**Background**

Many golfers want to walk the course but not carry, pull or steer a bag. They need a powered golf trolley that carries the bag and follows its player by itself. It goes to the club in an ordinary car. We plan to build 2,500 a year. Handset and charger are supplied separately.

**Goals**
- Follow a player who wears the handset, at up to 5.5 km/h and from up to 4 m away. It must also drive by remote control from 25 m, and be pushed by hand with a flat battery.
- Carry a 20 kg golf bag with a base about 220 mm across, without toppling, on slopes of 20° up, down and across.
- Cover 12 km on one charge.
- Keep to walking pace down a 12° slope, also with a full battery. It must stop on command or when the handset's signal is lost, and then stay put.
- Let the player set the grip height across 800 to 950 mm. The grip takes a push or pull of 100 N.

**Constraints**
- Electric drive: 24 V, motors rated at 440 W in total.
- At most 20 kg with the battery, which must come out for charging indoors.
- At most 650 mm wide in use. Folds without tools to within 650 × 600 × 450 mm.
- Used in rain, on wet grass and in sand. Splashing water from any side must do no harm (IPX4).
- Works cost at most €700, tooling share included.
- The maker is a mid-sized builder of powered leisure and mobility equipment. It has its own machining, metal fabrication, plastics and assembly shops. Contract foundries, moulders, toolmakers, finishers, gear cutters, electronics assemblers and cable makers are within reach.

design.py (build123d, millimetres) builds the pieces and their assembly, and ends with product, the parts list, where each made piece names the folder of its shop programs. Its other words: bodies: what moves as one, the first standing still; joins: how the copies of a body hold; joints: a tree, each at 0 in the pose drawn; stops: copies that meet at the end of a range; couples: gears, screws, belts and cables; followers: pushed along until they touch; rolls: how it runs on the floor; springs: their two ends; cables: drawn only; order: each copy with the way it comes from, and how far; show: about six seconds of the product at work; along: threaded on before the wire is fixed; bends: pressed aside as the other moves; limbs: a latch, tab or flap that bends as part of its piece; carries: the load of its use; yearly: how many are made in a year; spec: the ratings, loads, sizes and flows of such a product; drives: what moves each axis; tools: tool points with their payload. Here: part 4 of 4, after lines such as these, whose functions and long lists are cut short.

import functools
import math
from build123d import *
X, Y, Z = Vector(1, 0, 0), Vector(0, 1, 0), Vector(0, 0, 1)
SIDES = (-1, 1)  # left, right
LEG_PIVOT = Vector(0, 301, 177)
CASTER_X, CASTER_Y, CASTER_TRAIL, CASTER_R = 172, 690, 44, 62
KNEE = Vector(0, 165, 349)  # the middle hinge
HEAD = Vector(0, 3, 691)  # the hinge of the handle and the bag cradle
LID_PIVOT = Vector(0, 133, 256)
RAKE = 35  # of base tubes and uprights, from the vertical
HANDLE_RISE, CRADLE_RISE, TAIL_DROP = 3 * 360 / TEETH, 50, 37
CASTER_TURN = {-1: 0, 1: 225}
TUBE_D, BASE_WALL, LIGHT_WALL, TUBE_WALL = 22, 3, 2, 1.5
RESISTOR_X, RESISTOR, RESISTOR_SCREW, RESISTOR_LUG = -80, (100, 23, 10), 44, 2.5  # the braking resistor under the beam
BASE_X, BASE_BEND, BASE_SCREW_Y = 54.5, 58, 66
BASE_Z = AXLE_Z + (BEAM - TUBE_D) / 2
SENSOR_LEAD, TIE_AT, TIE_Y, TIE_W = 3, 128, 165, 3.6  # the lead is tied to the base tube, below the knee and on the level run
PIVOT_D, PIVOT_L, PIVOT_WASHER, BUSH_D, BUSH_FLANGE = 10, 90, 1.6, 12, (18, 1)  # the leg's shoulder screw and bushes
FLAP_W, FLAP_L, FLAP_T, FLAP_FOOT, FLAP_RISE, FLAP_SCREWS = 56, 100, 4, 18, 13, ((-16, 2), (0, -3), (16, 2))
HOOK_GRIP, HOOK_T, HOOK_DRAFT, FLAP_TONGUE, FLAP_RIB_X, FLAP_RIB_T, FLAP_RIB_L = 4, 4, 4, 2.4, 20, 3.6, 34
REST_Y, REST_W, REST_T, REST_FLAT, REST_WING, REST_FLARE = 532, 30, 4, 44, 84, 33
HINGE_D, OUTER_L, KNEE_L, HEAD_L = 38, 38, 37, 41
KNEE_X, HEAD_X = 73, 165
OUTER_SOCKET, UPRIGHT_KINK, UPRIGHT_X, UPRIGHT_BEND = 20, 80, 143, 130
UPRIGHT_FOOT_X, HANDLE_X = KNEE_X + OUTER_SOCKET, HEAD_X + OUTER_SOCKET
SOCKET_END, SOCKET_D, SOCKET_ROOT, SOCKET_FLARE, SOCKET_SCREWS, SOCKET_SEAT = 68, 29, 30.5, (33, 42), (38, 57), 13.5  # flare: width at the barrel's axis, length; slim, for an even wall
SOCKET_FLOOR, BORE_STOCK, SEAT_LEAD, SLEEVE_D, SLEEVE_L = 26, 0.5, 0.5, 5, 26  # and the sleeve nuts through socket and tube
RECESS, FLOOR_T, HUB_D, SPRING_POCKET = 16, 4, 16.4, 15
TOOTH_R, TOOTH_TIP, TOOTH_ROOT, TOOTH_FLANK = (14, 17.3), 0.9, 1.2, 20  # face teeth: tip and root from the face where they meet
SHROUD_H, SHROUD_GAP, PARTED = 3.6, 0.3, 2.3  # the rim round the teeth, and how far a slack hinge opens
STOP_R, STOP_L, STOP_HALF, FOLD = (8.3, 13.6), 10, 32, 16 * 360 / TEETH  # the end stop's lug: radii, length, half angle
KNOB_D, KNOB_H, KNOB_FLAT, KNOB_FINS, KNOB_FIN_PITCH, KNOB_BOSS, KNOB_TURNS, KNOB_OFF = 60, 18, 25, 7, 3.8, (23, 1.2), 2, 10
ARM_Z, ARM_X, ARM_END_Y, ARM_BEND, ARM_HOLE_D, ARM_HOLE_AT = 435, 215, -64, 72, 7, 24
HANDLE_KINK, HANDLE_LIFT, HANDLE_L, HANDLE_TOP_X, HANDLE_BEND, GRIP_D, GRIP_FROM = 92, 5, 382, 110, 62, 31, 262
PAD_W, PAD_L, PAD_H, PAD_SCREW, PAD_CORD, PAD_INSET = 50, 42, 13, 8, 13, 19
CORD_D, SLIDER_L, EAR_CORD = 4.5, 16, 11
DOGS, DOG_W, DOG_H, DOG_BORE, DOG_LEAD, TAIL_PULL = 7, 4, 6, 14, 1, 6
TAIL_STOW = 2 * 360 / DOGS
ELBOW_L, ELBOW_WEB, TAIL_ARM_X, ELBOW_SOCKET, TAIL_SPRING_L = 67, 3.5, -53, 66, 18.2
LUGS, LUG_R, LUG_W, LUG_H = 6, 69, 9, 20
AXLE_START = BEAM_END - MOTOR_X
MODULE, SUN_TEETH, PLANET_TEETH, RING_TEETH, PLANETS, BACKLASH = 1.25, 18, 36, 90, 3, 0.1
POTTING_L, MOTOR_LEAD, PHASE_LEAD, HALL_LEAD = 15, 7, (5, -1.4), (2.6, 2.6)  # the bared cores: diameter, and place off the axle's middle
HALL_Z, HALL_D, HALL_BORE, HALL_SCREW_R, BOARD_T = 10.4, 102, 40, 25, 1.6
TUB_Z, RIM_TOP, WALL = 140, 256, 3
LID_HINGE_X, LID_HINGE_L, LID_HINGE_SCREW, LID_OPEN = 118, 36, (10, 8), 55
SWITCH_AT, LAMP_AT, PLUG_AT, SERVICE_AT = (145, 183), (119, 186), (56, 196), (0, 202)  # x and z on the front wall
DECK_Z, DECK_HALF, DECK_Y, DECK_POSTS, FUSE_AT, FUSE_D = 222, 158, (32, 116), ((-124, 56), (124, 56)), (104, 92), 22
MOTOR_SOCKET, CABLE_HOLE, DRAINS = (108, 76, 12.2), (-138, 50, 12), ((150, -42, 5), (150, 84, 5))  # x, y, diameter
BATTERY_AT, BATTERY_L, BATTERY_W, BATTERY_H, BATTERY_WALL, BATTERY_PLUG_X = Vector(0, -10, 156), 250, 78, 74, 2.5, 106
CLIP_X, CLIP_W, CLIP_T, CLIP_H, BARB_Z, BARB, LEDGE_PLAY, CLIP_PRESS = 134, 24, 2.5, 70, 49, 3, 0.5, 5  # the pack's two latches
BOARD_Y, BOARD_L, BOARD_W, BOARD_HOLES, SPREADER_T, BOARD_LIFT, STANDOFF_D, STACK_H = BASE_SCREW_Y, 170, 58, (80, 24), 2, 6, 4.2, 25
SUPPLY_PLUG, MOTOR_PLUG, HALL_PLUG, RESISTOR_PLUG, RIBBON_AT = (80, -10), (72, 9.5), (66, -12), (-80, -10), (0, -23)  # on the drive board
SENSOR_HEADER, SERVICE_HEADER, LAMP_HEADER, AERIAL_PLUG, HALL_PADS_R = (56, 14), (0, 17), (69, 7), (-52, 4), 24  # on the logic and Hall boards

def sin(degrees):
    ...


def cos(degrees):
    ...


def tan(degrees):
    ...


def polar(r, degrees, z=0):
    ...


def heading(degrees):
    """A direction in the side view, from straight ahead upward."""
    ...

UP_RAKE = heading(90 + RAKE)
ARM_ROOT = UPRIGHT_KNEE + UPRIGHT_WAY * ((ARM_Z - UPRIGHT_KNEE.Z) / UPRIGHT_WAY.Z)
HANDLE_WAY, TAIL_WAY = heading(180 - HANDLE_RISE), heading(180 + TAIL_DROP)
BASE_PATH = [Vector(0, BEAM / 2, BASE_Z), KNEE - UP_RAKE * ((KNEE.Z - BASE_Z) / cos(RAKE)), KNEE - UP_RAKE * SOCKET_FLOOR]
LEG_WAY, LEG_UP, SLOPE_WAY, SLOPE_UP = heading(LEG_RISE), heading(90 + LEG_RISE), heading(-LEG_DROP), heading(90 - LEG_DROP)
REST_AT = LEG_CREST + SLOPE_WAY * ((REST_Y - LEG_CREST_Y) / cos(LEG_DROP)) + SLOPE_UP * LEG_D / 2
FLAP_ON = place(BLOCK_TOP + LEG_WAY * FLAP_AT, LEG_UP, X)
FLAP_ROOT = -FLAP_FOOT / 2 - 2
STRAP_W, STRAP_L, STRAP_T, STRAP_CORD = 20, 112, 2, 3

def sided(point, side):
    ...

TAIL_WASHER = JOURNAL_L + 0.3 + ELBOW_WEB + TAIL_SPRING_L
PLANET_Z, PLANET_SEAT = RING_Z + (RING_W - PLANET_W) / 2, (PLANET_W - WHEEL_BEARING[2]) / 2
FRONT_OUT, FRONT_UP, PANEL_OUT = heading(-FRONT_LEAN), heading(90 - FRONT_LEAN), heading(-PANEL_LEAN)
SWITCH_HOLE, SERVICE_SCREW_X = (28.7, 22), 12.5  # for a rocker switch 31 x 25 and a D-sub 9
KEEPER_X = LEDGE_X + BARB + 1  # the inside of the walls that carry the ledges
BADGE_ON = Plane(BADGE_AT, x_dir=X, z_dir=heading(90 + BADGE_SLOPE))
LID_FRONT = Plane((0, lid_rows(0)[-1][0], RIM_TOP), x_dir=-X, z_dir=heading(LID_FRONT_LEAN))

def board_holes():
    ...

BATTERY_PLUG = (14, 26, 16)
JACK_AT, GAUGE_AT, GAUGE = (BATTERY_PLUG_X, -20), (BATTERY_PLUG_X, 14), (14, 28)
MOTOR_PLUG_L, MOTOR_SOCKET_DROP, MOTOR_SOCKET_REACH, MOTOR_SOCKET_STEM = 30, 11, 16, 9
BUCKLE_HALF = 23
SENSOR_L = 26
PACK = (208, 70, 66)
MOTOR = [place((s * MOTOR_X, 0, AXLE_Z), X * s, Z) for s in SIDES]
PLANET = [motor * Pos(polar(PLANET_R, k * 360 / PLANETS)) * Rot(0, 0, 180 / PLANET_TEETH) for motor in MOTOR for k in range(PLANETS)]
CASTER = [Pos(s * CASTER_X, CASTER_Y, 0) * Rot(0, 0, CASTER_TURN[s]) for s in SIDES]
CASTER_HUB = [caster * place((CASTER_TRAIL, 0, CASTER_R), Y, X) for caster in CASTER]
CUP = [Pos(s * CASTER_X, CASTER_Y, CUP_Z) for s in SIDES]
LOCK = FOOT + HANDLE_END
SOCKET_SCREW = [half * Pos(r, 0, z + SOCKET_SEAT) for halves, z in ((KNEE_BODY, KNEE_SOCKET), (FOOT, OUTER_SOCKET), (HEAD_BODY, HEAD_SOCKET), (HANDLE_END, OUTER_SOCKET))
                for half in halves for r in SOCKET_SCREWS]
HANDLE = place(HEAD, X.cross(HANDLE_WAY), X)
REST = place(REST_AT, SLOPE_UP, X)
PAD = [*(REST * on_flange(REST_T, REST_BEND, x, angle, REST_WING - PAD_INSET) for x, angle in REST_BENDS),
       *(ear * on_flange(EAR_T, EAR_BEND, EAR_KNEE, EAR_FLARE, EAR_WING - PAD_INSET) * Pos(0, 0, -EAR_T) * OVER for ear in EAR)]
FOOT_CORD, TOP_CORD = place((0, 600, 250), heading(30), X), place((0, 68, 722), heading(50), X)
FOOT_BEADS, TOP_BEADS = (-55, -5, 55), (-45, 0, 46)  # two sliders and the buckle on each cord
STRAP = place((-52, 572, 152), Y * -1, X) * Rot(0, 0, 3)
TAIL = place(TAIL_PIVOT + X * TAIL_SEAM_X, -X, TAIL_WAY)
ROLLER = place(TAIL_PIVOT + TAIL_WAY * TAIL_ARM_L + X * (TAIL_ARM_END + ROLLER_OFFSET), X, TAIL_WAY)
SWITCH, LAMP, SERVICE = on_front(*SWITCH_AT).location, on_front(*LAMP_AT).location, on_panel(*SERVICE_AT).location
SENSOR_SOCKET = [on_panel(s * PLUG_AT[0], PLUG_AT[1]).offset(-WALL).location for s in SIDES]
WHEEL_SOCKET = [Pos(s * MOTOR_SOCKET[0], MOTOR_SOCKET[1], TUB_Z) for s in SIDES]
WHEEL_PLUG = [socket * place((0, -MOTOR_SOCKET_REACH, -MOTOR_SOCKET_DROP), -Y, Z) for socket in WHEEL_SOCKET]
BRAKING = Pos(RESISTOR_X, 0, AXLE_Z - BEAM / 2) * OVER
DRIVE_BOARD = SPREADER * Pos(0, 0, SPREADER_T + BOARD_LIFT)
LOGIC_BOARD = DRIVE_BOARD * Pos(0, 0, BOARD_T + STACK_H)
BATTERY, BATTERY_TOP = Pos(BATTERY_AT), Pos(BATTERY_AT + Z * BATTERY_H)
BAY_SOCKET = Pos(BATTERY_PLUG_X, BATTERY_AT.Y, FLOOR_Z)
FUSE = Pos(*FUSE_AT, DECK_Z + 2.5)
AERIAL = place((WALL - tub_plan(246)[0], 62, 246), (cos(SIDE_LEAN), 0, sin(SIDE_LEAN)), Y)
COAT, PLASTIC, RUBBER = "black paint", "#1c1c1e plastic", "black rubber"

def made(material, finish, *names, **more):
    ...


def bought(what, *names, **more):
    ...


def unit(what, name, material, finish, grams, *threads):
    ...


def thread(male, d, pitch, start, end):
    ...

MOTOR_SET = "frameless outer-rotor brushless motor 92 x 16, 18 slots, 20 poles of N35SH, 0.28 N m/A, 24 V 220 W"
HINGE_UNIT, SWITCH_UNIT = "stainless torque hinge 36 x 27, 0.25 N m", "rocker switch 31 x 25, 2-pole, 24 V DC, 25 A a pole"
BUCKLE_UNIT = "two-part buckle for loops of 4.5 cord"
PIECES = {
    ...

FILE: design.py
    **made("structural steel S355", "zinc steel", "Planet carrier"),
    **made("stainless steel 304", "stainless steel", "Lock spring", "Tail spring"),
    **made("FR4", "green plastic", "Drive board", "Logic board", "Hall board"),
    **bought("TAPPING 4.2x9.5", "Elbow screw", "Resistor screw", finish="blackened steel"),
    **bought("TAPPING 4.2x13", "Rest screw", "Pad screw", "Cross tube screw", "Tub screw", "Deck screw", "Cap screw", finish="blackened steel"),
    **bought("TAPPING 2.9x9.5", "Bay screw"),
    **bought("ISO7045 M3x8", "Service screw", finish="blackened steel"),
    **bought("ISO7045 M3x10", "Leaf screw", finish="blackened steel"),
    **bought("ISO10511 M3", "Leaf nut"),
    **bought("INSERT M3x4", "Leaf insert"),
    **bought("TAPPING 2.2x6.5", "Badge screw", finish="blackened steel"),
    **bought("ISO7045 M4x12", "Socket screw", "Keeper screw", finish="blackened steel"),
    **bought("ISO7045 M2.5x6", "Hall screw"),
    **bought("ISO7045 M3x6", "Board screw"),
    **bought("ISO7045 M4x8", "Flap screw", finish="blackened steel"),
    **bought("ISO7045 M5x10", "Retaining screw"),
    **bought("ISO4762 M5x25", "Clamp screw", finish="blackened steel"),  # class 12.9
    **bought("ISO7040 M8", "Leg nut", finish="blackened steel"),
    **bought("ISO4017 M8x80", "Knob bolt"),
    **bought("ISO4032 M8", "Knee nut", "Head nut"),
    **bought("ISO7089 M8", "Knob washer", finish="blackened steel"),
    **bought("ISO2338 6x28", "Elbow pin", finish="blackened steel"),
    **bought("ISO7089 M10", "Tail washer"),
    **bought("ISO2338 8x14", "Planet pin"),
    **bought("DIN6799 9", "Stem clip"),
    **bought("DIN6799 8", "Roller clip"),
    **bought("MAGNET 10x3", "Lid magnet"),
    **bought("ORING 119x1.5", "Cover seal"),
    **bought("STANDOFF M3x8", "Standoff"),
    **{f"{use} bearing {part}": {"bought": f"BEARING {size}"} for part in ("inner", "outer")
       for use, size in (("Swivel", 6001), ("Caster", 608), ("Planet", 608), ("Shell", 6003), ("Cover", 6900), ("Rotor", 6801))},
    **unit("shoulder screw ISO 7379 10 x 30, M8", "Tail screw", "steel", "blackened steel", 33, thread(True, 8, 1.25, Z * -30, Z * -43)),
    **unit("shoulder screw ISO 7379 10 x 90, M8", "Leg bolt", "steel", "blackened steel", 70, thread(True, 8, 1.25, Z * -PIVOT_L, Z * (-PIVOT_L - 13))),
    **unit("sleeve nut 8 x 52 with button head, M6", "Caster axle", "steel", "blackened steel", 21, thread(False, 6, 1, Z * -52, Z * -36)),
    **unit("sleeve nut 5 x 26 with cross-recessed pan head, M4", "Sleeve nut", "steel", "blackened steel", 3.4, thread(False, 4, 0.7, Z * -SLEEVE_L, Z * (15 - SLEEVE_L))),
    **unit("cable tie 3.6 x 140, weatherproof", "Cable tie", "PA6", PLASTIC, 0.4),
    **unit("flanged button head screw ISO 7380-2 M6 x 12, with locking patch", "Caster screw", "steel", "blackened steel", 4, thread(True, 6, 1, Z * 0, Z * -12)),
    **unit("pan head machine screw DIN 7985 M4 x 60", "Rim screw", "steel", "zinc steel", 5.7, thread(True, 4, 0.7, Z * 0, Z * -60)),
    **unit("aluminium spacer 12.2 x 16 x 14", "Stem spacer", "aluminium", "aluminium", 3.2),
    **unit("wave spring 17 x 30 x 0.3, three waves, 1.7 free, 110 N at 0.7", "Cradle washer", "spring steel", "blackened steel", 1.1),
    **unit("shim ring 10 x 13 x 0.5", "Carrier shim", "steel", "steel", 0.2),
    **unit("washer ISO 7092 10, 10.5 x 18 x 1.6", "Leg washer", "steel", "blackened steel", 2),
    **unit("flanged plain bush 10 x 12 x 5, flange 18 x 1", "Leg bush", "acetal (POM)", "black plastic", 0.4),
    **unit("steel spacer 12.1 x 14 x 17.5", "Carrier sleeve", "steel", "steel", 5.3),
    **unit("steel spacer 8.1 x 11 x 2.5", "Planet spacer", "steel", "steel", 0.9),
    **unit("aluminium spacer 4.3 x 7 x 47", "Rim sleeve", "aluminium", "aluminium", 3),
    **unit("foam grip tube, nbr, bore 21, wall 4.5, 430 long", "Grip", "foam", RUBBER, 32),
    **unit("aluminium spacer 8.2 x 12 x 10", "Side spacer", "aluminium", "black paint", 1.6),
    **unit("aluminium spacer 8.2 x 12 x 12", "Hub spacer", "aluminium", "aluminium", 2),
    **unit("parallel key DIN 6885 A 3 x 3 x 8", "Stator key", "steel", "steel", 0.5),
    **unit("rotary shaft seal 17 x 30 x 7, type A, nbr", "Shaft seal", "rubber", RUBBER, 7.4),
    **unit("soft end cap for round tube 20", "Tube cap", "PVC", PLASTIC, 3),
    **unit("ribbed end plug for round tube 20 x 3", "Tube plug", "HDPE", PLASTIC, 1),
    **unit("hole plug for a hole of 27.5", "Tail plug", "PA6", PLASTIC, 1.5),
    **unit(BUCKLE_UNIT, "Buckle", "acetal (POM)", PLASTIC, 8),
    **unit(BUCKLE_UNIT, "Buckle tongue", "acetal (POM)", PLASTIC, 9),
    **unit(MOTOR_SET, "Stator core", "electrical steel", "steel", 390, *(thread(False, 2.5, 0.45, polar(HALL_SCREW_R, a, 12), polar(HALL_SCREW_R, a, 19)) for a in (60, 180, 300))),
    **unit(MOTOR_SET, "Stator winding", "copper", "copper", 230),
    **unit(MOTOR_SET, "Magnet ring", "steel", "steel", 290),
    **unit("ultrasonic sensor head 40 kHz with amplifier, 5 V, 3.3 V logic, for tube bore 19", "Sensor head", "PA6", PLASTIC, 14),
    **unit(SWITCH_UNIT, "Power switch", "PA6", "black plastic", 11),
    **unit(SWITCH_UNIT, "Power rocker", "PC", "red plastic", 4),
    **unit("GX12 panel socket, 4 pins, 5 A", "Sensor socket", "zinc", "nickel", 6, thread(True, 12, 1, Z * 0, Z * 9.5)),
    **unit("panel nut M12 x 1", "Socket nut", "brass", "nickel", 1, thread(False, 12, 1, Z * 0, Z * 2)),
    **unit("panel nut M12 x 1", "Motor socket nut", "brass", "nickel", 1, thread(False, 12, 1, Z * 0, Z * 2)),
    **unit("hub motor panel socket, angled, keyed, IP67, 3 x 20 A and 6 signal pins, with leads", "Motor socket", "PA6", "black plastic", 18, thread(True, 12, 1, Z * 0, Z * MOTOR_SOCKET_STEM)),
    **unit("hub motor plug, keyed, IP67, 3 x 20 A and 6 signal pins, moulded on its lead", "Motor plug", "TPU", "black plastic", 10),
    **unit("aluminium-housed braking resistor 100 x 23 x 10, 5.6 ohm, 100 W on a heat sink, 200 W for a minute, IP65, with lead", "Braking resistor", "aluminium", "black paint", 52),
    **unit("panel indicator lamp 8 mm, LED, 24 V DC, green", "Pilot lamp", "brass", "#1f7a3a plastic", 4, thread(True, 8, 0.75, Z * 0, Z * -11)),
    **unit("panel nut M8 x 0.75", "Lamp nut", "brass", "nickel", 0.6, thread(False, 8, 0.75, Z * 0, Z * 2)),
    **unit("GX12 cable plug, 4 contacts, 5 A", "Sensor plug", "zinc", "black plastic", 12, thread(False, 12, 1, Z * 5.4, Z * 9.5)),
    **unit("D-sub 9 panel socket, IP67 unmated, with face seal and M3 rivet nuts", "Service socket", "steel", "nickel", 7,
           *(thread(False, 3, 0.5, (s * SERVICE_SCREW_X, 0, -WALL), (s * SERVICE_SCREW_X, 0, -WALL - 5)) for s in SIDES)),
    **unit("panel fuse holder 10 x 38 with 40 A fuse, 32 V", "Fuse holder", "PBT", "black plastic", 32, thread(True, FUSE_D, 1.5, Z * 0, Z * -12)),
    **unit("panel nut M22 x 1.5", "Fuse nut", "PA6", "black plastic", 1, thread(False, FUSE_D, 1.5, Z * 0, Z * 3)),
    **unit("push-in rubber grommet for a 12 mm hole, 12 x 5, 3 mm panel, epdm", "Grommet", "rubber", RUBBER, 1),
    **unit("push-in rubber grommet for a 7 mm hole, 7 x 4, 2.5 mm panel, epdm", "Arm grommet", "rubber", RUBBER, 0.4),
    **unit("neutral-cure silicone potting compound", "Axle potting", "silicone", RUBBER, 1),
    **unit("hexagon standoff M3 x 25, male and female", "Board pillar", "brass", "brass", 5, thread(True, 3, 0.5, Z * 0, Z * -6), thread(False, 3, 0.5, Z * STACK_H, Z * (STACK_H - 7))),
    **unit("soft thermal gap pad 96 x 16 x 6.5, 3 W/mK", "Thermal pad", "silicone", "grey rubber", 25),
    **unit("self-adhesive aerial 2.4 GHz with U.FL lead", "Aerial", "PET", "black plastic", 1),
    **unit("battery blade connector, 2 poles, 40 A, bay side", "Bay socket", "PA6", "black plastic", 14),
    **unit("battery blade connector, 2 poles, 40 A, pack side", "Battery plug", "PA6", "black plastic", 14),
    **unit("lithium-ion cell block 7S, 25.9 V 10.5 Ah, 40 A, with protection board, thermistor, and a charge port behind a diode and a 3 A fuse", "Cell pack", "lithium cell", "blue plastic", 2350),
    **unit("DC panel socket 5.5 x 2.1, 5 A", "Charge jack", "brass", "nickel", 4, thread(True, 8, 0.75, Z * 0, Z * -8)),
    **unit("panel nut M8 x 0.75", "Jack nut", "brass", "nickel", 0.6, thread(False, 8, 0.75, Z * 0, Z * 2)),
    **unit("charge gauge 7S with test button and three lights, snap-in", "Charge gauge", "ABS", "black plastic", 5),
    **unit(HINGE_UNIT, "Fixed leaf", "stainless steel", "blackened steel", 7),
    **unit(HINGE_UNIT, "Lid leaf", "stainless steel", "blackened steel", 5),
}


def each(name, count):
    return [f"{name}-{k}" for k in range(1, count + 1)]


def nth(k, *names):
    return [f"{name}-{k}" for name in names]


def socket_fasteners(lot, count=2):
    return [*share("Socket screw", lot, count), *share("Sleeve nut", lot, count)]


def share(name, k, count):
    """The k-th lot of so many copies."""
    return [f"{name}-{count * (k - 1) + n}" for n in range(1, count + 1)]


def at(location, *point):
    return (location * Pos(*point)).position


def way(location, direction=Z):
    return at(location, direction) - location.position


def put(copies, direction=None, travel=40, **more):
    step = {"put": [copies] if isinstance(copies, str) else copies, **more}
    return {**step, "from": direction, "travel": travel} if direction is not None else step


def group(name, steps, direction, travel):
    return [{"group": name, "steps": steps}, put("@" + name, direction, travel)]


def bearing(use, k):
    return nth(k, f"{use} bearing inner", f"{use} bearing outer")


def box(side, low, high):
    """A box on the right, or its mirror image."""
    return [[x, *corner[1:]] for x, corner in zip(sorted((side * low[0], side * high[0])), (low, high))]


def hinge(name, on, moves, point, axis=X, **more):
    return {"name": name, "type": "hinge", "on": on, "moves": moves, "at": point, "axis": axis, **more}


PAIRS = ((1, "left", -1), (2, "right", 1))
LOCKS = ((1, "left knee"), (2, "right knee"), (3, "left handle"), (4, "right handle"))
UNDONE = 360 * KNOB_TURNS
KNEE_FREE, HANDLE_FREE = ({f"{name} knob": UNDONE for _, name in pair} for pair in (LOCKS[:2], LOCKS[2:]))
HANDLE_DOWN = 90 + HANDLE_RISE
LEG_FOLD, FLAP_LIFT, CRADLE_STOWED = 146, 6, -60
KNEE_FOLD = 204  # the cradle comes to lie over the tucked leg, just before the hinge's own stop
POSTS = len(board_holes())

BODIES = {
    "frame": [],
    "leg": [*each("Leg tube", 2), *nth(1, "Leg block", "Nose", "Crossbar", "Lock flap", "Foot rest", "Buckle", "Buckle tongue", "Pull strap"), *each("Tube cap", 2), *each("Tube plug", 2), *each("Flap screw", 3),
            *each("Leg bush", 2), *each("Rest screw", 2), *each("Rest pad", 2), *each("Pad screw", 4), *each("Cord slider", 2), *each("Caster cup", 2), *each("Caster cap", 2), *each("Swivel bearing outer", 4)],
    "upper frame": [*nth(1, "Left hinge socket", "Right hinge socket", "Left upright", "Right upright", "Left sensor arm", "Right sensor arm"), *each("Sensor head", 2), *each("Arm grommet", 2), *each("Head body", 2),
                    *each("Head nut", 2), *each("Keeper screw", 2), *socket_fasteners(2, 4), *socket_fasteners(3, 4)],
    "handle": [*nth(2, "Left hinge socket", "Right hinge socket"), "Handle tube-1", "Grip-1", *socket_fasteners(4, 4)],
    "cradle": ["Bow-1", *each("Bow ear", 2), *each("Bow boss", 2), *each("Cradle washer", 2), *share("Rest pad", 2, 2), *share("Pad screw", 2, 4), *share("Cord slider", 2, 2), *nth(2, "Buckle", "Buckle tongue")],
    "tail": nth(1, "Tail elbow", "Tail plug", "Elbow screw", "Elbow pin", "Tail arm", "Stub axle", "Roller clip"),
    "roller": nth(1, "Roller hub", "Roller tyre"),
    "lid": ["Lid-1", "Badge-1", *each("Badge screw", 4), "Lid magnet-2", *each("Lid leaf", 2), *share("Leaf screw", 2, 4), *each("Leaf nut", 4)],
    "battery": nth(1, "Battery case", "Cell pack", "Battery plug", "Battery top", "Charge jack", "Jack nut", "Charge gauge"),
}
# Knee and handle are each locked on both sides, in steps of one tooth; holds_by and stops name the left side only
JOINTS = [
    hinge("leg", "frame", "leg", LEG_PIVOT, range=[-LEG_FOLD, 0], after={"flap": FLAP_LIFT}, lifted=True, holds_by=["Lock flap-1", "Leg catch-1"]),
    hinge("knee", "frame", "upper frame", KNEE, range=[-KNEE_FOLD, 0], after={**KNEE_FREE, "flap": FLAP_LIFT, "leg": -LEG_FOLD}, lifted=True, holds_by=["Left hinge socket-1", "Knee body-1"]),
    hinge("handle", "upper frame", "handle", HEAD, range=[HANDLE_DOWN - FOLD, HANDLE_DOWN], after=HANDLE_FREE, holds_by=["Left hinge socket-2", "Head body-1"]),
    hinge("cradle", "upper frame", "cradle", HEAD, range=[-85, 164], holds_by=["Cradle washer-1", "Head body-1"]),  # a stirrup that lines up with the bag; two wave washers keep it where it is left
    {"name": "tail", "type": "turn-slide", "on": "frame", "moves": "tail", "at": TAIL.position, "axis": -X, "range": {"slide": [0, TAIL_PULL], "turn": [-TAIL_STOW, 0]},
     "after": {"tail.slide": TAIL_PULL}, "lifted": True, "holds_by": ["Tail elbow-1", "Tail barrel-1"]},
    hinge("roller", "tail", "roller", ROLLER.position),
    hinge("lid", "frame", "lid", LID_PIVOT, -X, range=[0, LID_OPEN], holds_by=["Lid leaf-1", "Fixed leaf-1"]),  # 0.5 N m of friction against 0.35 of weight; two magnets keep it shut
    {"name": "battery", "type": "slide", "on": "frame", "moves": "battery", "at": BATTERY_AT, "axis": Z, "range": [0, 62], "comes_out": True,
     "after": {"lid": LID_OPEN, "left latch": CLIP_PRESS, "right latch": CLIP_PRESS}, "holds_by": "hand"},  # lifted out by hand; in its bay the two latches hold it down
]
LIMBS = [
    {"name": "flap", "of": "Lock flap-1", "box": [[-FLAP_W, -FLAP_L, -30], [FLAP_W, FLAP_ROOT, 30]], "at": at(FLAP_ON, 0, FLAP_ROOT, FLAP_T - FLAP_TONGUE / 2), "axis": -X, "range": [0, FLAP_LIFT]},
    *({"name": f"{side} latch", "of": "Battery case-1", "box": box(s, (CLIP_X - 2, -CLIP_W, CLIP_T + 1), (KEEPER_X, CLIP_W, BATTERY_H)), "at": at(BATTERY, s * (CLIP_X + CLIP_T / 2), 0, CLIP_T + 1),
       "axis": Y * -s, "range": [0, CLIP_PRESS]} for _, side, s in PAIRS),
]
COUPLES, FOLLOWERS, SPRINGS, DRIVES = [], [], [], []

# The frames are TIG welded while their bent tubes are still soft, then aged and powder coated as one; the order lists them piece by piece
# The battery's top is welded ultrasonically, and is listed as a weld like the others
# Pressed bearing rings and planet pins have their catalogue's fit (k6 or m6 on N7 or H7) and retaining compound; those drawn size on size are listed as pressed
# Machine screws without a lock nut or patch are set with thread locker, which is not listed
JOINS = [
    *([a, b, "weld"] for a, b in (("Leg catch-1", "Leg bracket-1"), ("Tail stay-1", "Axle beam-1"), ("Tail barrel-1", "Tail stay-1"), ("Tail gusset-1", "Tail barrel-1"), ("Crossbar-1", "Nose-1"), ("Stub axle-1", "Tail arm-1"),
                                  ("Left sensor arm-1", "Left upright-1"), ("Right sensor arm-1", "Right upright-1"), ("Battery top-1", "Battery case-1"))),
    *([a, b, "glue"] for a, b in (("Badge-1", "Lid-1"), ("Lid magnet-1", "Tub-1"), ("Lid magnet-2", "Lid-1"), ("Aerial-1", "Tub-1"), ("Cell pack-1", "Battery case-1"),
                                  ("Battery plug-1", "Battery case-1"), ("Thermal pad-1", "Heat spreader-1"))),
    ["Grip-1", "Handle tube-1", "press"], ["Tail arm-1", "Tail elbow-1", "press"], ["Elbow pin-1", "Tail elbow-1", "press"],
    *([copy, "Tub-1", "press"] for copy in each("Leaf insert", 4)),
    ["Roller tyre-1", "Roller hub-1", "overmould"], ["Tail plug-1", "Tail elbow-1", "press"], ["Power switch-1", "Tub-1", "snap"],
    ["Charge gauge-1", "Battery top-1", "snap"],
    *([copy, "Heat spreader-1", "press"] for copy in each("Standoff", POSTS)),  # self-clinching: the sheet flows into their groove
]

# An undone hinge opens by 2.3 mm, as the upright or the handle's leg spreads: the spring gives 41 N for it, and the teeth's slanted flanks do the rest as the section is turned.
for (k, name), lock, (n, side, s) in zip(LOCKS, LOCK, 2 * PAIRS):
    if k < 3:
        inner, tube_copy, socket, root = "frame", f"{side.title()} upright-1", f"{side.title()} hinge socket-1", HEAD + X * s * KNEE_X - Z * (SOCKET_END + 5)
        room, carried = box(s, (0, -50, 0), (UPRIGHT_X + TUBE_D, 250, root.Z)), [f"{side.title()} sensor arm-1", *nth(n, "Sensor head", "Arm grommet"), *socket_fasteners(2 + n)]
    else:
        inner, tube_copy, socket, root = "upper frame", "Handle tube-1", f"{side.title()} hinge socket-2", at(HANDLE, s * HEAD_X, GRIP_FROM - 8, 0)
        room, carried = box(s, (HANDLE_TOP_X, 0, -2 * TUBE_D), (HANDLE_X + TUBE_D, GRIP_FROM - 8, TUBE_D)), socket_fasteners(6 + n)
    lever = lock.position - root
    LIMBS.append({"name": f"{name} spread", "of": tube_copy, "box": room, "at": root, "axis": lever.cross(X * s).normalized(), "range": [0, math.degrees(PARTED / lever.length)], "with": [socket, *carried]})
    BODIES[f"{name} knob"] = nth(k, "Knob", "Knob bolt", "Knob washer")
    JOINTS.append({"name": f"{name} knob", "type": "screw", "on": inner, "moves": f"{name} knob", "at": lock.position, "axis": way(lock), "pitch": 1.25, "range": [0, 360 * KNOB_OFF], "comes_out": True})
    FOLLOWERS.append({"joint": f"{name} spread", "between": [socket, f"Knob washer-{k}"], "toward": 1})
    SPRINGS.append({"copy": f"Lock spring-{k}", "from": [inner, at(lock, 0, 0, -RECESS)], "to": [f"{name} spread", at(lock, 0, 0, TOOTH_ROOT)]})
    JOINS += [[*nth(k, "Knob", "Knob bolt"), "overmould"], [socket, tube_copy, "press"]]
SPRINGS.append({"copy": "Tail spring-1", "from": ["tail", at(TAIL, 0, 0, TAIL_WASHER - TAIL_SPRING_L)], "to": ["frame", at(TAIL, 0, 0, TAIL_WASHER)]})

for k, side, s in PAIRS:
    axle = MOTOR[k - 1].position
    BODIES[f"{side} wheel"] = [*nth(k, "Motor shell", "Ring gear", "Shell bearing outer", "Shaft seal", "Motor cover", "Cover seal", "Cover bearing outer", "Drive rim", "Drive tyre"),
                               *share("Rim sleeve", k, LUGS), *share("Rim screw", k, LUGS)]
    BODIES[f"{side} rotor"] = [*nth(k, "Rotor bell", "Magnet ring", "Sun gear"), *share("Rotor bearing outer", k, 2)]
    BODIES[f"{side} caster"] = [*nth(k, "Caster fork", "Caster stem", "Stem spacer", "Stem clip", "Hub spacer", "Caster axle", "Caster screw"), *share("Swivel bearing inner", k, 2),
                                *share("Caster bearing inner", k, 2), *share("Side spacer", k, 2)]
    BODIES[f"{side} caster wheel"] = [*nth(k, "Caster rim", "Caster tyre"), *share("Caster bearing outer", k, 2)]
    JOINTS += [hinge(f"{side} wheel", "frame", f"{side} wheel", axle, -X), hinge(f"{side} rotor", "frame", f"{side} rotor", axle, -X),
               hinge(f"{side} swivel", "leg", f"{side} caster", CUP[k - 1].position, Z),
               hinge(f"{side} caster wheel", f"{side} caster", f"{side} caster wheel", CASTER_HUB[k - 1].position, way(CASTER_HUB[k - 1]))]
    for n in range(1, PLANETS + 1):
        planet, copy = f"{side} planet {n}", PLANETS * (k - 1) + n
        BODIES[planet] = nth(copy, "Planet gear", "Planet bearing outer")
        JOINTS.append(hinge(planet, "frame", planet, at(PLANET[copy - 1], 0, 0, PLANET_Z), -X))
        COUPLES.append({"follows": planet, "drive": f"{side} wheel", "ratio": RING_TEETH / PLANET_TEETH, "between": [f"Planet gear-{copy}", f"Ring gear-{k}"]})
        JOINS += [[f"Planet pin-{copy}", f"Planet carrier-{k}", "press"], [*nth(copy, "Planet bearing inner", "Planet pin"), "press"], [*nth(copy, "Planet gear", "Planet bearing outer"), "overmould"]]
    COUPLES.append({"follows": f"{side} rotor", "drive": f"{side} planet 1", "ratio": -PLANET_TEETH / SUN_TEETH, "between": [f"Sun gear-{k}", share("Planet gear", k, PLANETS)[0]]})
    # 2.5 N m rated and 5 peak at the rotor, through 5:1; 6.5 km/h on the tyre. The brake is electronic, and switched off the trolley can be pushed.
    DRIVES.append({"joint": f"{side} wheel", "by": nth(k, "Stator core", "Magnet ring"), "rated": 12, "peak": 24, "speed": 830, "brake": False})
    JOINS += [
        *([f"{a}-{k}", b, "weld"] for a, b in (("Motor mount", "Axle beam-1"), ("Base tube", "Axle beam-1"), ("Strut", f"Base tube-{k}"), ("Base tube", "Leg bracket-1"), ("Leg tube", "Leg block-1"),
                                               ("Leg tube", "Nose-1"), ("Caster cup", "Crossbar-1"), ("Bow ear", "Bow-1"), ("Bow boss", f"Bow ear-{k}"),
                                               ("Stay rib", "Axle beam-1"), ("Stay rib", "Tail stay-1"))),
        *([*nth(k, a, b), "press"] for a, b in (("Tube cap", "Leg tube"), ("Tube plug", "Leg tube"), ("Caster stem", "Caster fork"), ("Knee nut", "Knee body"), ("Head nut", "Head body"),
                                                ("Base tube", "Knee body"), ("Motor plug", "Motor socket"), ("Sun gear", "Rotor bell"),
                                                ("Ring gear", "Motor shell"), ("Shell bearing outer", "Motor shell"), ("Shaft seal", "Motor shell"),
                                                ("Cover bearing outer", "Motor cover"), ("Stator core", "Motor axle"), ("Planet carrier", "Motor axle"))),
        [*nth(k, "Caster cap", "Caster cup"), "snap"], [*nth(k, "Magnet ring", "Rotor bell"), "glue"], [*nth(k, "Axle potting", "Motor axle"), "glue"],
        [*nth(k, "Motor mount", "Motor axle"), "clamp"], [*nth(k, "Drive tyre", "Drive rim"), "overmould"], [*nth(k, "Caster tyre", "Caster rim"), "overmould"],
        [f"Sensor head-{k}", f"{side.title()} sensor arm-1", "glue"], [f"Head body-{k}", f"{side.title()} upright-1", "press"], [f"Leg bush-{k}", "Leg block-1", "press"],
        *([copy, f"Base tube-{k}", "tie"] for copy in share("Cable tie", k, 2)),
        *([copy, f"Drive rim-{k}", "press"] for copy in share("Rim sleeve", k, LUGS)),
        *([copy, f"{seat}-{k}", "press"] for name, seat in (("Swivel bearing outer", "Caster cup"), ("Caster bearing outer", "Caster rim"), ("Rotor bearing outer", "Rotor bell"),
                                                            ("Rotor bearing inner", "Motor axle")) for copy in share(name, k, 2)),
    ]


def socket_steps(lot):
    """The two sleeve nuts and screws of one hinge socket."""
    out = way(SOCKET_SCREW[2 * lot - 1])
    return [put(share("Sleeve nut", lot, 2), -out, 30), put(share("Socket screw", lot, 2), out, 14)]


def pad_steps(k):
    return [put(f"Rest pad-{k}", way(PAD[k - 1]), 20), put(share("Pad screw", k, 2), -way(PAD[k - 1]), 18)]


def caster_steps(k):
    across = way(CASTER_HUB[k - 1])
    wheel = [put(f"Caster rim-{k}"), put(f"Caster tyre-{k}", in_place="poured"), put(bearing("Caster", 2 * k - 1), -across, 20), put(f"Hub spacer-{k}", across, 30), put(bearing("Caster", 2 * k), across, 20),
             put(f"Side spacer-{2 * k - 1}", -across, 15), put(f"Side spacer-{2 * k}", across, 15)]
    fork = [put(f"Caster fork-{k}"), put(f"Caster stem-{k}", -Z, 140), *group(f"caster wheel {k}", wheel, -Z, 110), put(f"Caster axle-{k}", -across, 60), put(f"Caster screw-{k}", across, 18)]
    return [put(bearing("Swivel", 2 * k - 1), -Z, 20), put(f"Stem spacer-{k}", Z, 45), put(bearing("Swivel", 2 * k), Z, 40), *group(f"caster {k}", fork, -Z, 60),
            put(f"Stem clip-{k}", path=[way(CASTER[k - 1], -X) * 11.5, Z * 30]), put(f"Caster cap-{k}", Z, 15)]


def motor_steps(k, out):
    planets = []
    for n in range(PLANETS * (k - 1) + 1, PLANETS * k + 1):
        planets += [put(f"Planet pin-{n}", -out, 20), put(f"Planet spacer-{n}", -out, 15), *group(f"planet {n}", [put(bearing("Planet", n)), put(f"Planet gear-{n}", -out, 12)], -out, 20)]
    stator = [put(nth(k, "Stator core", "Stator winding")), put(f"Hall board-{k}", -out, 15), put(share("Hall screw", k, 3), -out, 12)]
    rotor = [put(f"Rotor bell-{k}"), put(bearing("Rotor", 2 * k), -out, 20), put(bearing("Rotor", 2 * k - 1), -out, 20), put(f"Sun gear-{k}", out, 15), put(f"Magnet ring-{k}", -out, 30)]
    shell = [put(f"Motor shell-{k}"), put(bearing("Shell", k), out, 80), put(f"Ring gear-{k}", out, 35)]
    wheel = [put(f"Drive rim-{k}"), put(f"Drive tyre-{k}", in_place="poured"), put(share("Rim sleeve", k, LUGS), out, 55)]
    cover = [put(f"Motor cover-{k}"), put(bearing("Cover", k), -out, 15), put(f"Cover seal-{k}", -out, 12)]
    motor = [put(f"Motor axle-{k}"), put(f"Stator key-{k}", Z, 15), *group(f"stator {k}", stator, out, 70), *group(f"rotor {k}", rotor, out, 65), put(f"Carrier sleeve-{k}", out, 35),
             *group(f"carrier {k}", [put(f"Planet carrier-{k}"), *planets], out, 30), put(f"Carrier shim-{k}", out, 10), *group(f"shell {k}", shell, -out, 160), put(f"Shaft seal-{k}", -out, 85),
             *group(f"wheel {k}", wheel, out, 65), *group(f"cover {k}", cover, out, 20), put(share("Rim screw", k, LUGS), out, 70),
             put(f"Axle potting-{k}", in_place="poured")]
    return [*group(f"motor {k}", motor, out, 60), put(f"Retaining screw-{k}", -Z, 15), put(f"Clamp screw-{k}", -Z, 30)]


def upright_steps(k, side, s):
    upright = [put(f"{side.title()} upright-1"), put(f"{side.title()} sensor arm-1", X * s, 30), put(f"Arm grommet-{k}", Y, 10), put(f"Sensor head-{k}", -Y, 35), put(f"{side.title()} hinge socket-1", -UP_RAKE, 60),
               *socket_steps(2 + k), *group(f"head body {k}", [put(f"Head body-{k}"), put(f"Head nut-{k}", X * -s, 35)], Z, 60), *socket_steps(4 + k)]
    return [put(f"Lock spring-{k}", X * s, 30), *group(f"{side} upright", upright, X * s, 30), *knob_steps(k)]


def knob_steps(k):
    out = way(LOCK[k - 1])
    return group(f"knob {k}", [put(f"Knob bolt-{k}"), put(f"Knob-{k}", out, 25), put(f"Knob washer-{k}", -out, 75)], out, 75)


LEG_STEPS = [
    put("Leg tube-1"), put("Nose-1", X, 40), put("Leg tube-2", X, 40), put("Leg block-1", LEG_UP, 60), put("Crossbar-1", Y, 30), put("Caster cup-1", -X, 30), put("Caster cup-2", X, 30),
    put("Leg bush-1", -X, 10), put("Leg bush-2", X, 10), put(each("Tube cap", 2), Z, 25), put(each("Tube plug", 2), -LEG_WAY, 25), put("Foot rest-1", SLOPE_UP, 40), put(each("Rest screw", 2), SLOPE_UP, 15), *pad_steps(1), *pad_steps(2), *caster_steps(1), *caster_steps(2),
]
CRADLE_STEPS = [
    put("Bow-1"), *(step for k, _, s in PAIRS for step in group(f"ear {k}", [put(f"Bow ear-{k}"), put(f"Bow boss-{k}", X * s, 15)], X * s, 20)), *pad_steps(3), *pad_steps(4),
    put("Cradle washer-1", -X, 20), put("Cradle washer-2", X, 20),
]
UPPER_STEPS = [*upright_steps(*PAIRS[0]), *group("cradle", CRADLE_STEPS, X, 25), *upright_steps(*PAIRS[1]), put(each("Keeper screw", 2), Z, 18)]
HANDLE_STEPS = [*(step for k, side, s in PAIRS for step in (put(f"Lock spring-{2 + k}", X * s, 30), put(f"{side.title()} hinge socket-2", X * s, 20), *knob_steps(2 + k))),
                *group("handle", [put("Handle tube-1"), put("Grip-1", along="Handle tube-1")], HANDLE_WAY, 50), *socket_steps(7), *socket_steps(8)]
KNEE_STEPS = [put("Cross tube-1"), *(step for k, _, s in PAIRS for step in group(f"knee body {k}", [put(f"Knee body-{k}"), put(f"Knee nut-{k}", X * -s, 35)], X * s, 30)),
              put(each("Cross tube screw", 2), UP_RAKE, 18)]
TAIL_STEPS = [put("Tail arm-1"), put("Stub axle-1", X, 15), *group("roller", [put("Roller hub-1"), put("Roller tyre-1", in_place="poured")], X, 45),
              put("Roller clip-1", path=[-TAIL_WAY * 10, X * 20]), put("Tail elbow-1", -TAIL_WAY, 60), put("Elbow pin-1", way(TAIL, Y), 35), put("Elbow screw-1", X, 15)]
TUB_STEPS = [
    put("Tub-1"), put(each("Leaf insert", 4), FRONT_OUT, 10), put(nth(1, "Power switch", "Power rocker"), FRONT_OUT, 40), put("Pilot lamp-1", FRONT_OUT, 25), put("Lamp nut-1", -FRONT_OUT, 20),
    put(each("Sensor socket", 2), -PANEL_OUT, 15), put(each("Socket nut", 2), PANEL_OUT, 15), put("Service socket-1", -PANEL_OUT, 15), put(each("Service screw", 2), PANEL_OUT, 15),
    put("Grommet-1", -Z, 10), put(each("Motor socket", 2), -Z, 15), put(each("Motor socket nut", 2), Z, 15),
    put("Aerial-1", X, 10), put("Lid magnet-1", Z, 20), put("Bay socket-1", Z, 130), put(each("Bay screw", 2), Z, 15), put("Antenna cap-1", Z, 40), put(each("Cap screw", 2), -Z, 125),
]
BATTERY_STEPS = [
    put("Battery case-1"), put("Battery plug-1", Z, 90), put("Cell pack-1", Z, 90),
    *group("battery top", [put("Battery top-1"), put("Charge jack-1", Z, 20), put("Jack nut-1", -Z, 20), put("Charge gauge-1", Z, 15)], Z, 20),
]
LID_STEPS = [
    put("Lid-1"), put("Badge-1", BADGE_ON.z_dir, 10), put(each("Badge screw", 4), BADGE_ON.z_dir, 10), put("Lid magnet-2", -Z, 15), *(put(nth(k, "Lid leaf", "Fixed leaf"), LID_FRONT.z_dir, 15) for k in (1, 2)),
    put(share("Leaf screw", 2, 4), LID_FRONT.z_dir, 15), put(each("Leaf nut", 4), -LID_FRONT.z_dir, 10),
]
ORDER = [
    put("Axle beam-1"), put("Motor mount-1", -X, 20), put("Motor mount-2", X, 20), put(each("Base tube", 2), Y, 30), put(each("Strut", 2), heading(135 + RAKE / 2), 200),
    put("Leg bracket-1", Y, 60), put("Leg catch-1", Z, 15), put("Tail stay-1", -Y, 20), put(each("Stay rib", 2), -Z, 25), put("Tail barrel-1", -Y, 30), put("Tail gusset-1", -Z, 20),
    *group("front leg", LEG_STEPS, Y, 60), *group("leg bolt", [put("Leg bolt-1"), put("Leg washer-1", X, 110)], -X, 110), put("Leg washer-2", X, 20), put("Leg nut-1", X, 20),
    put("Lock flap-1", Z, 40), put(each("Flap screw", 3), LEG_UP, 15),
    put("Braking resistor-1", -Z, 15), put(each("Resistor screw", 2), -Z, 15), *motor_steps(1, -X), *motor_steps(2, X),
    *group("tub", TUB_STEPS, Z, 150), *group("spreader", [put("Heat spreader-1"), put(each("Standoff", POSTS), Z, 12), put("Thermal pad-1", Z, 12)], Z, 130), put(each("Tub screw", 4), Z, 20),
    put(each("Motor plug", 2), -Y, 12), put("Drive board-1", Z, 120), put(each("Board pillar", POSTS), Z, 12), put("Logic board-1", Z, 100), put(each("Board screw", POSTS), Z, 12),
    *group("deck", [put("Deck-1"), put("Fuse holder-1", Z, 50), put("Fuse nut-1", -Z, 45)], Z, 90), put(each("Deck screw", 2), Z, 18),
    *group("battery", BATTERY_STEPS, Z, 110),
    *group("lid", LID_STEPS, FRONT_UP, 60), put(share("Leaf screw", 1, 4), FRONT_OUT, 15), put(each("Sensor plug", 2), PANEL_OUT, 15),
    *group("knee", KNEE_STEPS, UP_RAKE, 60), *socket_steps(1), *socket_steps(2),
    *UPPER_STEPS, *HANDLE_STEPS,
    *group("tail", TAIL_STEPS, -X, 45), put("Tail spring-1", -X, 40), put("Tail washer-1", -X, 20), put("Tail screw-1", -X, 60), put("Tail plug-1", -X, 10),
    put(each("Cord slider", 4), heading(45), 30), *(put(nth(k, "Buckle", "Buckle tongue"), heading(45), 30) for k in (1, 2)),  # threaded on the bag cords before these are knotted under the pads; cords have no step
    put("Pull strap-1", in_place="threaded"), put(each("Cable tie", 4), in_place="tied"),
]


def cable(d, finish, *points):
    return {"d": d, "finish": finish, "through": [[body, Vector(point), Vector(direction)] for body, point, direction in points]}


def bag_cord(body, pad, side, middle, beads, knot, out):
    """A loop of elastic cord, with both knots in one pad; it turns back in that side's half of the buckle, so the bag is laid in and clipped."""
    *sliders, buckle = beads
    knots = sorted((pad * Pos(knot + Y * s * PAD_CORD) for s in SIDES), key=lambda end: end.position.dot(way(middle, Y)))
    along = [x + k for x in sliders if side * (x - buckle) > 0 for k in (-9, 0, 9)]
    there, back = ([*((at(end, out * reach), way(end, out)) for reach in (0, 12)), *((at(middle, x, edge * PAD_CORD, 0), X * -side) for x in along)] for end, edge in zip(knots, SIDES))
    turn = [(at(middle, buckle + side * (BUCKLE_HALF - PAD_CORD * sin(a)), -PAD_CORD * cos(a), 0), way(middle, Vector(-side * cos(a), sin(a)))) for a in range(0, 181, 45)]
    return cable(CORD_D, "black fabric", *((body, p, direction) for p, direction in (*there, *turn, *((p, -direction) for p, direction in back[::-1]))))


def strap_loop():
    """A closed loop of cord round the foot rest and through the strap's eye."""
    x = 3 - REST_FLAT
    knot = (at(REST, x, 0, REST_T + 9), SLOPE_WAY)
    points = [knot, (at(REST, x, REST_W / 2 + 5, 0), (0, 0.3, -1)), *((at(STRAP, 0, 0, z), -Y) for z in (-3, STRAP_T / 2, 5)), (at(REST, x, -REST_W / 2 - 4, 0), SLOPE_UP), knot]
    return cable(STRAP_CORD, "black fabric", *(("leg", p, direction) for p, direction in points))


def motor_cables(k, s):
    """Phases and Hall cores go into one sheath in the axle; the lead comes out of the beam's window and plugs in under the tub, where they part again."""
    motor, stem, out = MOTOR[k - 1], WHEEL_SOCKET[k - 1] * Pos(0, 0, MOTOR_SOCKET_STEM), X * s
    potted = AXLE_START + POTTING_L
    return [
        wire(PHASE_LEAD[0], "black", (at(motor, 27.5, 0, 16.5), Z), (at(motor, 13, 0, 16.5), -Z), (at(motor, -2, 0, 1.5), -out), (at(motor, PHASE_LEAD[1], 0, potted), -out)),
        wire(HALL_LEAD[0], "grey", (at(motor, HALL_PADS_R, 0, HALL_Z + BOARD_T + 0.5), -Z), (at(motor, 10, 0, 11.4), -Z), (at(motor, 3, 0, 4), -out), (at(motor, HALL_LEAD[1], 0, potted), -out)),
        wire(MOTOR_LEAD, "black", (at(motor, 0, 0, potted), -out), (at(motor, 0, 0, AXLE_START), -out), (at(WHEEL_PLUG[k - 1], 0, 0, MOTOR_PLUG_L), Y)),
        wire(PHASE_LEAD[0], "black", (at(stem, 0, 1.5, 0), Z), ((s * 96, 76, 166), -out), (at(DRIVE_BOARD, s * MOTOR_PLUG[0], MOTOR_PLUG[1], BOARD_T + 0.5), -out)),
        wire(HALL_LEAD[0], "grey", (at(stem, 0, -3, 0), Z), ((s * 92, 68, 172), -out), ((s * 74, 64, 172), -out), (at(DRIVE_BOARD, s * HALL_PLUG[0], HALL_PLUG[1], BOARD_T + 0.5), -Z)),
    ]


def sensor_cable(k, s):
    """Out of the arm's root, over the front of the knee, where folding slackens it, and along the base tube to its plug."""
    hole_x, beside, front = ARM_ROOT.X + ARM_HOLE_AT, X * (BASE_X + (TUBE_D + SENSOR_LEAD) / 2), heading(RAKE)
    bend = BASE_PATH[1] + Vector(0, -BASE_BEND * tan(45 + RAKE / 2), BASE_BEND) + beside
    upper = [((ARM_X, ARM_END_Y + SENSOR_L, ARM_Z), Y), ((ARM_X, ARM_ROOT.Y - ARM_BEND, ARM_Z), Y), ((hole_x + 12, ARM_ROOT.Y - 1, ARM_Z), -X), ((hole_x, ARM_ROOT.Y + 11, ARM_Z), Y),
             ((hole_x - 10, 140, 420), (-0.4, 0.6, -0.7))]
    lower = [(KNEE + X * KNEE_X + front * (HINGE_D / 2 + 8), -UP_RAKE), (KNEE + beside - UP_RAKE * (TIE_AT - 10), -UP_RAKE),
             *((bend + heading(a) * BASE_BEND, heading(a - 90)) for a in (RAKE, 0, -45, -90)), (beside + Vector(0, TIE_Y - 3, BASE_Z), -Y),
             (beside + Vector(0, TIE_Y - 22, BASE_Z + 20), Z), ((PLUG_AT[0] + 5, 176, 176), Z)]
    points = [(body, sided(Vector(p), s), sided(Vector(d), s)) for body, run in (("upper frame", upper), ("frame", lower)) for p, d in run]
    return cable(SENSOR_LEAD, RUBBER, *points, ("frame", at(SENSOR_SOCKET[k - 1], 0, 0, 35), -PANEL_OUT))


def wire(d, colour, *points):
    return cable(d, f"{colour} plastic", *(("frame", p, direction) for p, direction in points))


# Supply rails
#   24 V (21 to 29.4), 22 A on the steepest climb and 36 A with both motors at their peak: cell block (40 A) > blade connector (40 A) > 40 A fuse > switch, its two 25 A poles side by side > XT60 plug on the
#     drive board, in 4 mm2 wire or twice 2.5. The switch cuts both drives.
#   24 V, 0.5 A: behind a 1 A fuse on the drive board; feeds the logic board through the ribbon, and the pilot lamp.
#   5 V, 0.5 A: step-down converter on the logic board; feeds the sensor heads and, through the ribbon and the drive board, the Hall boards.
#     It is locked out under about 18 V, so what the motors generate when the trolley is pushed, switched off, does not wake the logic and its brake.
#   3.3 V, 0.3 A: regulator on the logic board; feeds processor, gyroscope and radio.
#   Charge, 29.4 V 1.8 A: jack > the protection board's own port, with diode and 3 A fuse, so the jack is dead when it is open.
# Loads and inputs
#   Each motor: three half bridges of 50 A on the drive board, 9 A rated and 18 A peak in the windings; one lead of 3 x 1.5 and 6 x 0.2 mm2 through the hollow axle to a keyed plug under the tub,
#     and from its socket to an MR30 and a Hall plug on the drive board. A lead of several cores is drawn as one cable
#   Each ultrasonic head: a timer input and output of the processor; a four-core lead through the arm to a GX12 plug on the front wall.
#   Stop: the handset's stop key or a radio timeout pulls the STOP line, the break input of both PWM timers, low. That cuts the drive and turns all low sides on, with the bridges still enabled, so the
#     shorted windings brake; the processor then holds the wheels on their Hall counts. Resistors give the same short when it is in reset. Only the key sequence for pushing, or the switch, frees the wheels.
#   The handset is worn on the player's belt, and is sold with the charger as a loose item
#   Aerial: a U.FL lead from the radio to under the antenna cap.
CABLES = [
    *(bag_cord("leg", pad, s, FOOT_CORD, FOOT_BEADS, Vector(PAD_L / 2 - 9, 0, 3), X) for pad, s in zip(PAD[:2], SIDES)),
    *(bag_cord("cradle", pad, s, TOP_CORD, TOP_BEADS, Vector(EAR_CORD, 0, 7), -Z) for pad, s in zip(PAD[2:], SIDES)),
    strap_loop(),
    *(lead for k, _, s in PAIRS for lead in motor_cables(k, s)), *(sensor_cable(k, s) for k, _, s in PAIRS),
    wire(4.2, "red", (at(BAY_SOCKET, 5, 4, 3.5), X), ((120, 8, 147), Y), ((114, 50, 152), (0, 1, 0.3)), ((116, 84, 160), (-0.5, 1, 0.3)), (at(FUSE, 0, 0, -44), Z)),
    wire(4.2, "black", (at(BAY_SOCKET, 5, -4, 3.5), X), ((121, -2, 151.5), Y), ((116, 34, 158), (-0.3, 1, 0.6)), ((95, 52, 182), -X), (at(DRIVE_BOARD, SUPPLY_PLUG[0], SUPPLY_PLUG[1] - 3.6, BOARD_T + 0.5), -Z)),
    *(wire(3.4, "red", (at(FUSE, 9.5, s * 1.7, -26), X), ((131, 68 + 2 * s, 198 + 5 * s), (0.5, -0.8, -0.2)), (at(SWITCH, 0, s * 5.5, -26), FRONT_OUT)) for s in SIDES),
    *(wire(3.4, "red", (at(SWITCH, -10, s * 5.5, -26), -FRONT_OUT), ((140, 43 - 2 * s, 194 + 4 * s), -X), ((108, 45 - 2 * s, 192 + 2 * s), -X), ((92, 58, 188 + 2 * s), (-1, 0.4, -0.3)),
           (at(DRIVE_BOARD, SUPPLY_PLUG[0] - s * 1.7, SUPPLY_PLUG[1] + 3.6, BOARD_T + 0.5), -Z)) for s in SIDES),
    wire(5, "white", (at(BRAKING, 6 - RESISTOR_SCREW, -6, 6), -X), ((CABLE_HOLE[0], 24, 103), Y), ((*CABLE_HOLE[:2], TUB_Z - 8), Z), ((*CABLE_HOLE[:2], TUB_Z + 10), Z), ((-118, 42, 176), X),
         ((-96, 52, 178), (1, 0.3, 0)), (at(DRIVE_BOARD, *RESISTOR_PLUG, BOARD_T + 0.5), -Z)),
    *(wire(1.4, colour, (at(LAMP, s * 1.25, 0, -18), -FRONT_OUT), ((108, 74 + s, 198), -X), ((82, 73 + s, 200), -X), (at(LOGIC_BOARD, LAMP_HEADER[0] + s * 1.25, LAMP_HEADER[1], BOARD_T + 0.5), -Z))
      for s, colour in zip(SIDES, ("red", "black"))),
    wire(1, "grey", (at(DRIVE_BOARD, *RIBBON_AT, BOARD_T + 0.5), Z), ((0, 35.5, 172), Z), ((0, 35.5, 186), Z), (at(LOGIC_BOARD, *RIBBON_AT, BOARD_T + 0.5), -Z)),
    *(wire(2.5, "grey", (at(SENSOR_SOCKET[k - 1], 0, 0, -9), -PANEL_OUT), (at(LOGIC_BOARD, s * SENSOR_HEADER[0], SENSOR_HEADER[1], BOARD_T + 0.5), -Z)) for k, _, s in PAIRS),
    wire(2.5, "grey", (at(SERVICE, 0, 0, -WALL - 8), -PANEL_OUT), (at(LOGIC_BOARD, *SERVICE_HEADER, BOARD_T + 0.5), -Z)),
    wire(1.2, "black", (at(AERIAL, -21, 0, 0.6), -Y), ((-180, 34, 215), (1, 0, -1)), ((-140, 42, 200), X), (at(LOGIC_BOARD, *AERIAL_PLUG, BOARD_T + 0.5), -Z)),
    *(cable(d, finish, ("battery", at(BATTERY, PACK[0] - BATTERY_L / 2 + 5, y, z), X), ("battery", end, direction))
      for d, finish, y, z, end, direction in ((4.2, "red plastic", 5, 36, at(BATTERY, BATTERY_PLUG_X, 5, BATTERY_PLUG[2]), -Z), (4.2, "black plastic", -5, 36, at(BATTERY, BATTERY_PLUG_X, -5, BATTERY_PLUG[2]), -Z),
                                              (3, "grey plastic", JACK_AT[1], 46, at(BATTERY_TOP, *JACK_AT, -11), Z), (2, "grey plastic", GAUGE_AT[1], 52, at(BATTERY_TOP, *GAUGE_AT, -4), Z))),
]


def casters(heading_to, rolled):
    """Both forks trail toward a heading, and their wheels have rolled so far."""
    return {name: value for _, side, s in PAIRS for name, value in ((f"{side} swivel", heading_to - CASTER_TURN[s]), (f"{side} caster wheel", -math.degrees(rolled / CASTER_R)))}


SHOW = [
    {"move": {"roll": -150, **casters(90, 150)}, "seconds": 0.7},
    {"move": {"roll": -700, **casters(90, 700)}, "seconds": 1.3},
    {"move": {"left wheel": -120, "right wheel": 120, **casters(180, 1000)}, "seconds": 1},
    {"move": {"roll": -550, **casters(270, 1150)}, "seconds": 0.6},
    {"move": {"roll": 0, **casters(270, 1700)}, "seconds": 1.3},
    {"move": HANDLE_FREE, "seconds": 0.5},
    {"move": {"handle": HANDLE_DOWN, "cradle": CRADLE_STOWED}, "seconds": 1.2},
]

product = {
    "name": "Follow-me golf trolley",
    "yearly": 2500,
    "pieces": PIECES,
    "bodies": BODIES,
    "joins": JOINS,
    "joints": JOINTS,
    "limbs": LIMBS,
    "stops": [{"joint": "leg", "at": 0, "between": ["Leg block-1", "Leg bracket-1"]},
              {"joint": "knee", "at": 0, "between": ["Left hinge socket-1", "Knee body-1"]},
              *({"joint": "handle", "at": end, "between": ["Left hinge socket-2", "Head body-1"]} for end in (HANDLE_DOWN - FOLD, HANDLE_DOWN)),
              {"joint": "tail.slide", "at": TAIL_PULL, "between": ["Tail elbow-1", "Tail washer-1"]}, {"joint": "lid", "at": 0, "between": ["Lid-1", "Tub-1"]}],
    "bends": [["Pull strap-1", other] for other in ("Axle beam-1", "Braking resistor-1")],  # the webbing folds against the beam when the leg is tucked under
    "couples": COUPLES,
    "followers": FOLLOWERS,
    "springs": SPRINGS,
    "drives": DRIVES,
    "tools": [{"on": "Foot rest-1", "at": (REST_AT + HEAD) / 2, "payload_kg": 20}],
    "rolls": {"along": Y, "wheels": [["left wheel", "Drive tyre-1"], ["right wheel", "Drive tyre-2"]]},
    "cables": CABLES,
    "order": ORDER,
    "show": SHOW,
    "carries": [{"on": ["Foot rest-1"], "newtons": 140}, {"on": ["Bow-1"], "newtons": 75, "way": -heading(CRADLE_RISE)}],  # the bag stands on the foot rest and lies in the bow, square to it
    "spec": {"grams": 17700, "size": [580, None, None], "volts": 24, "watts": 440},
}
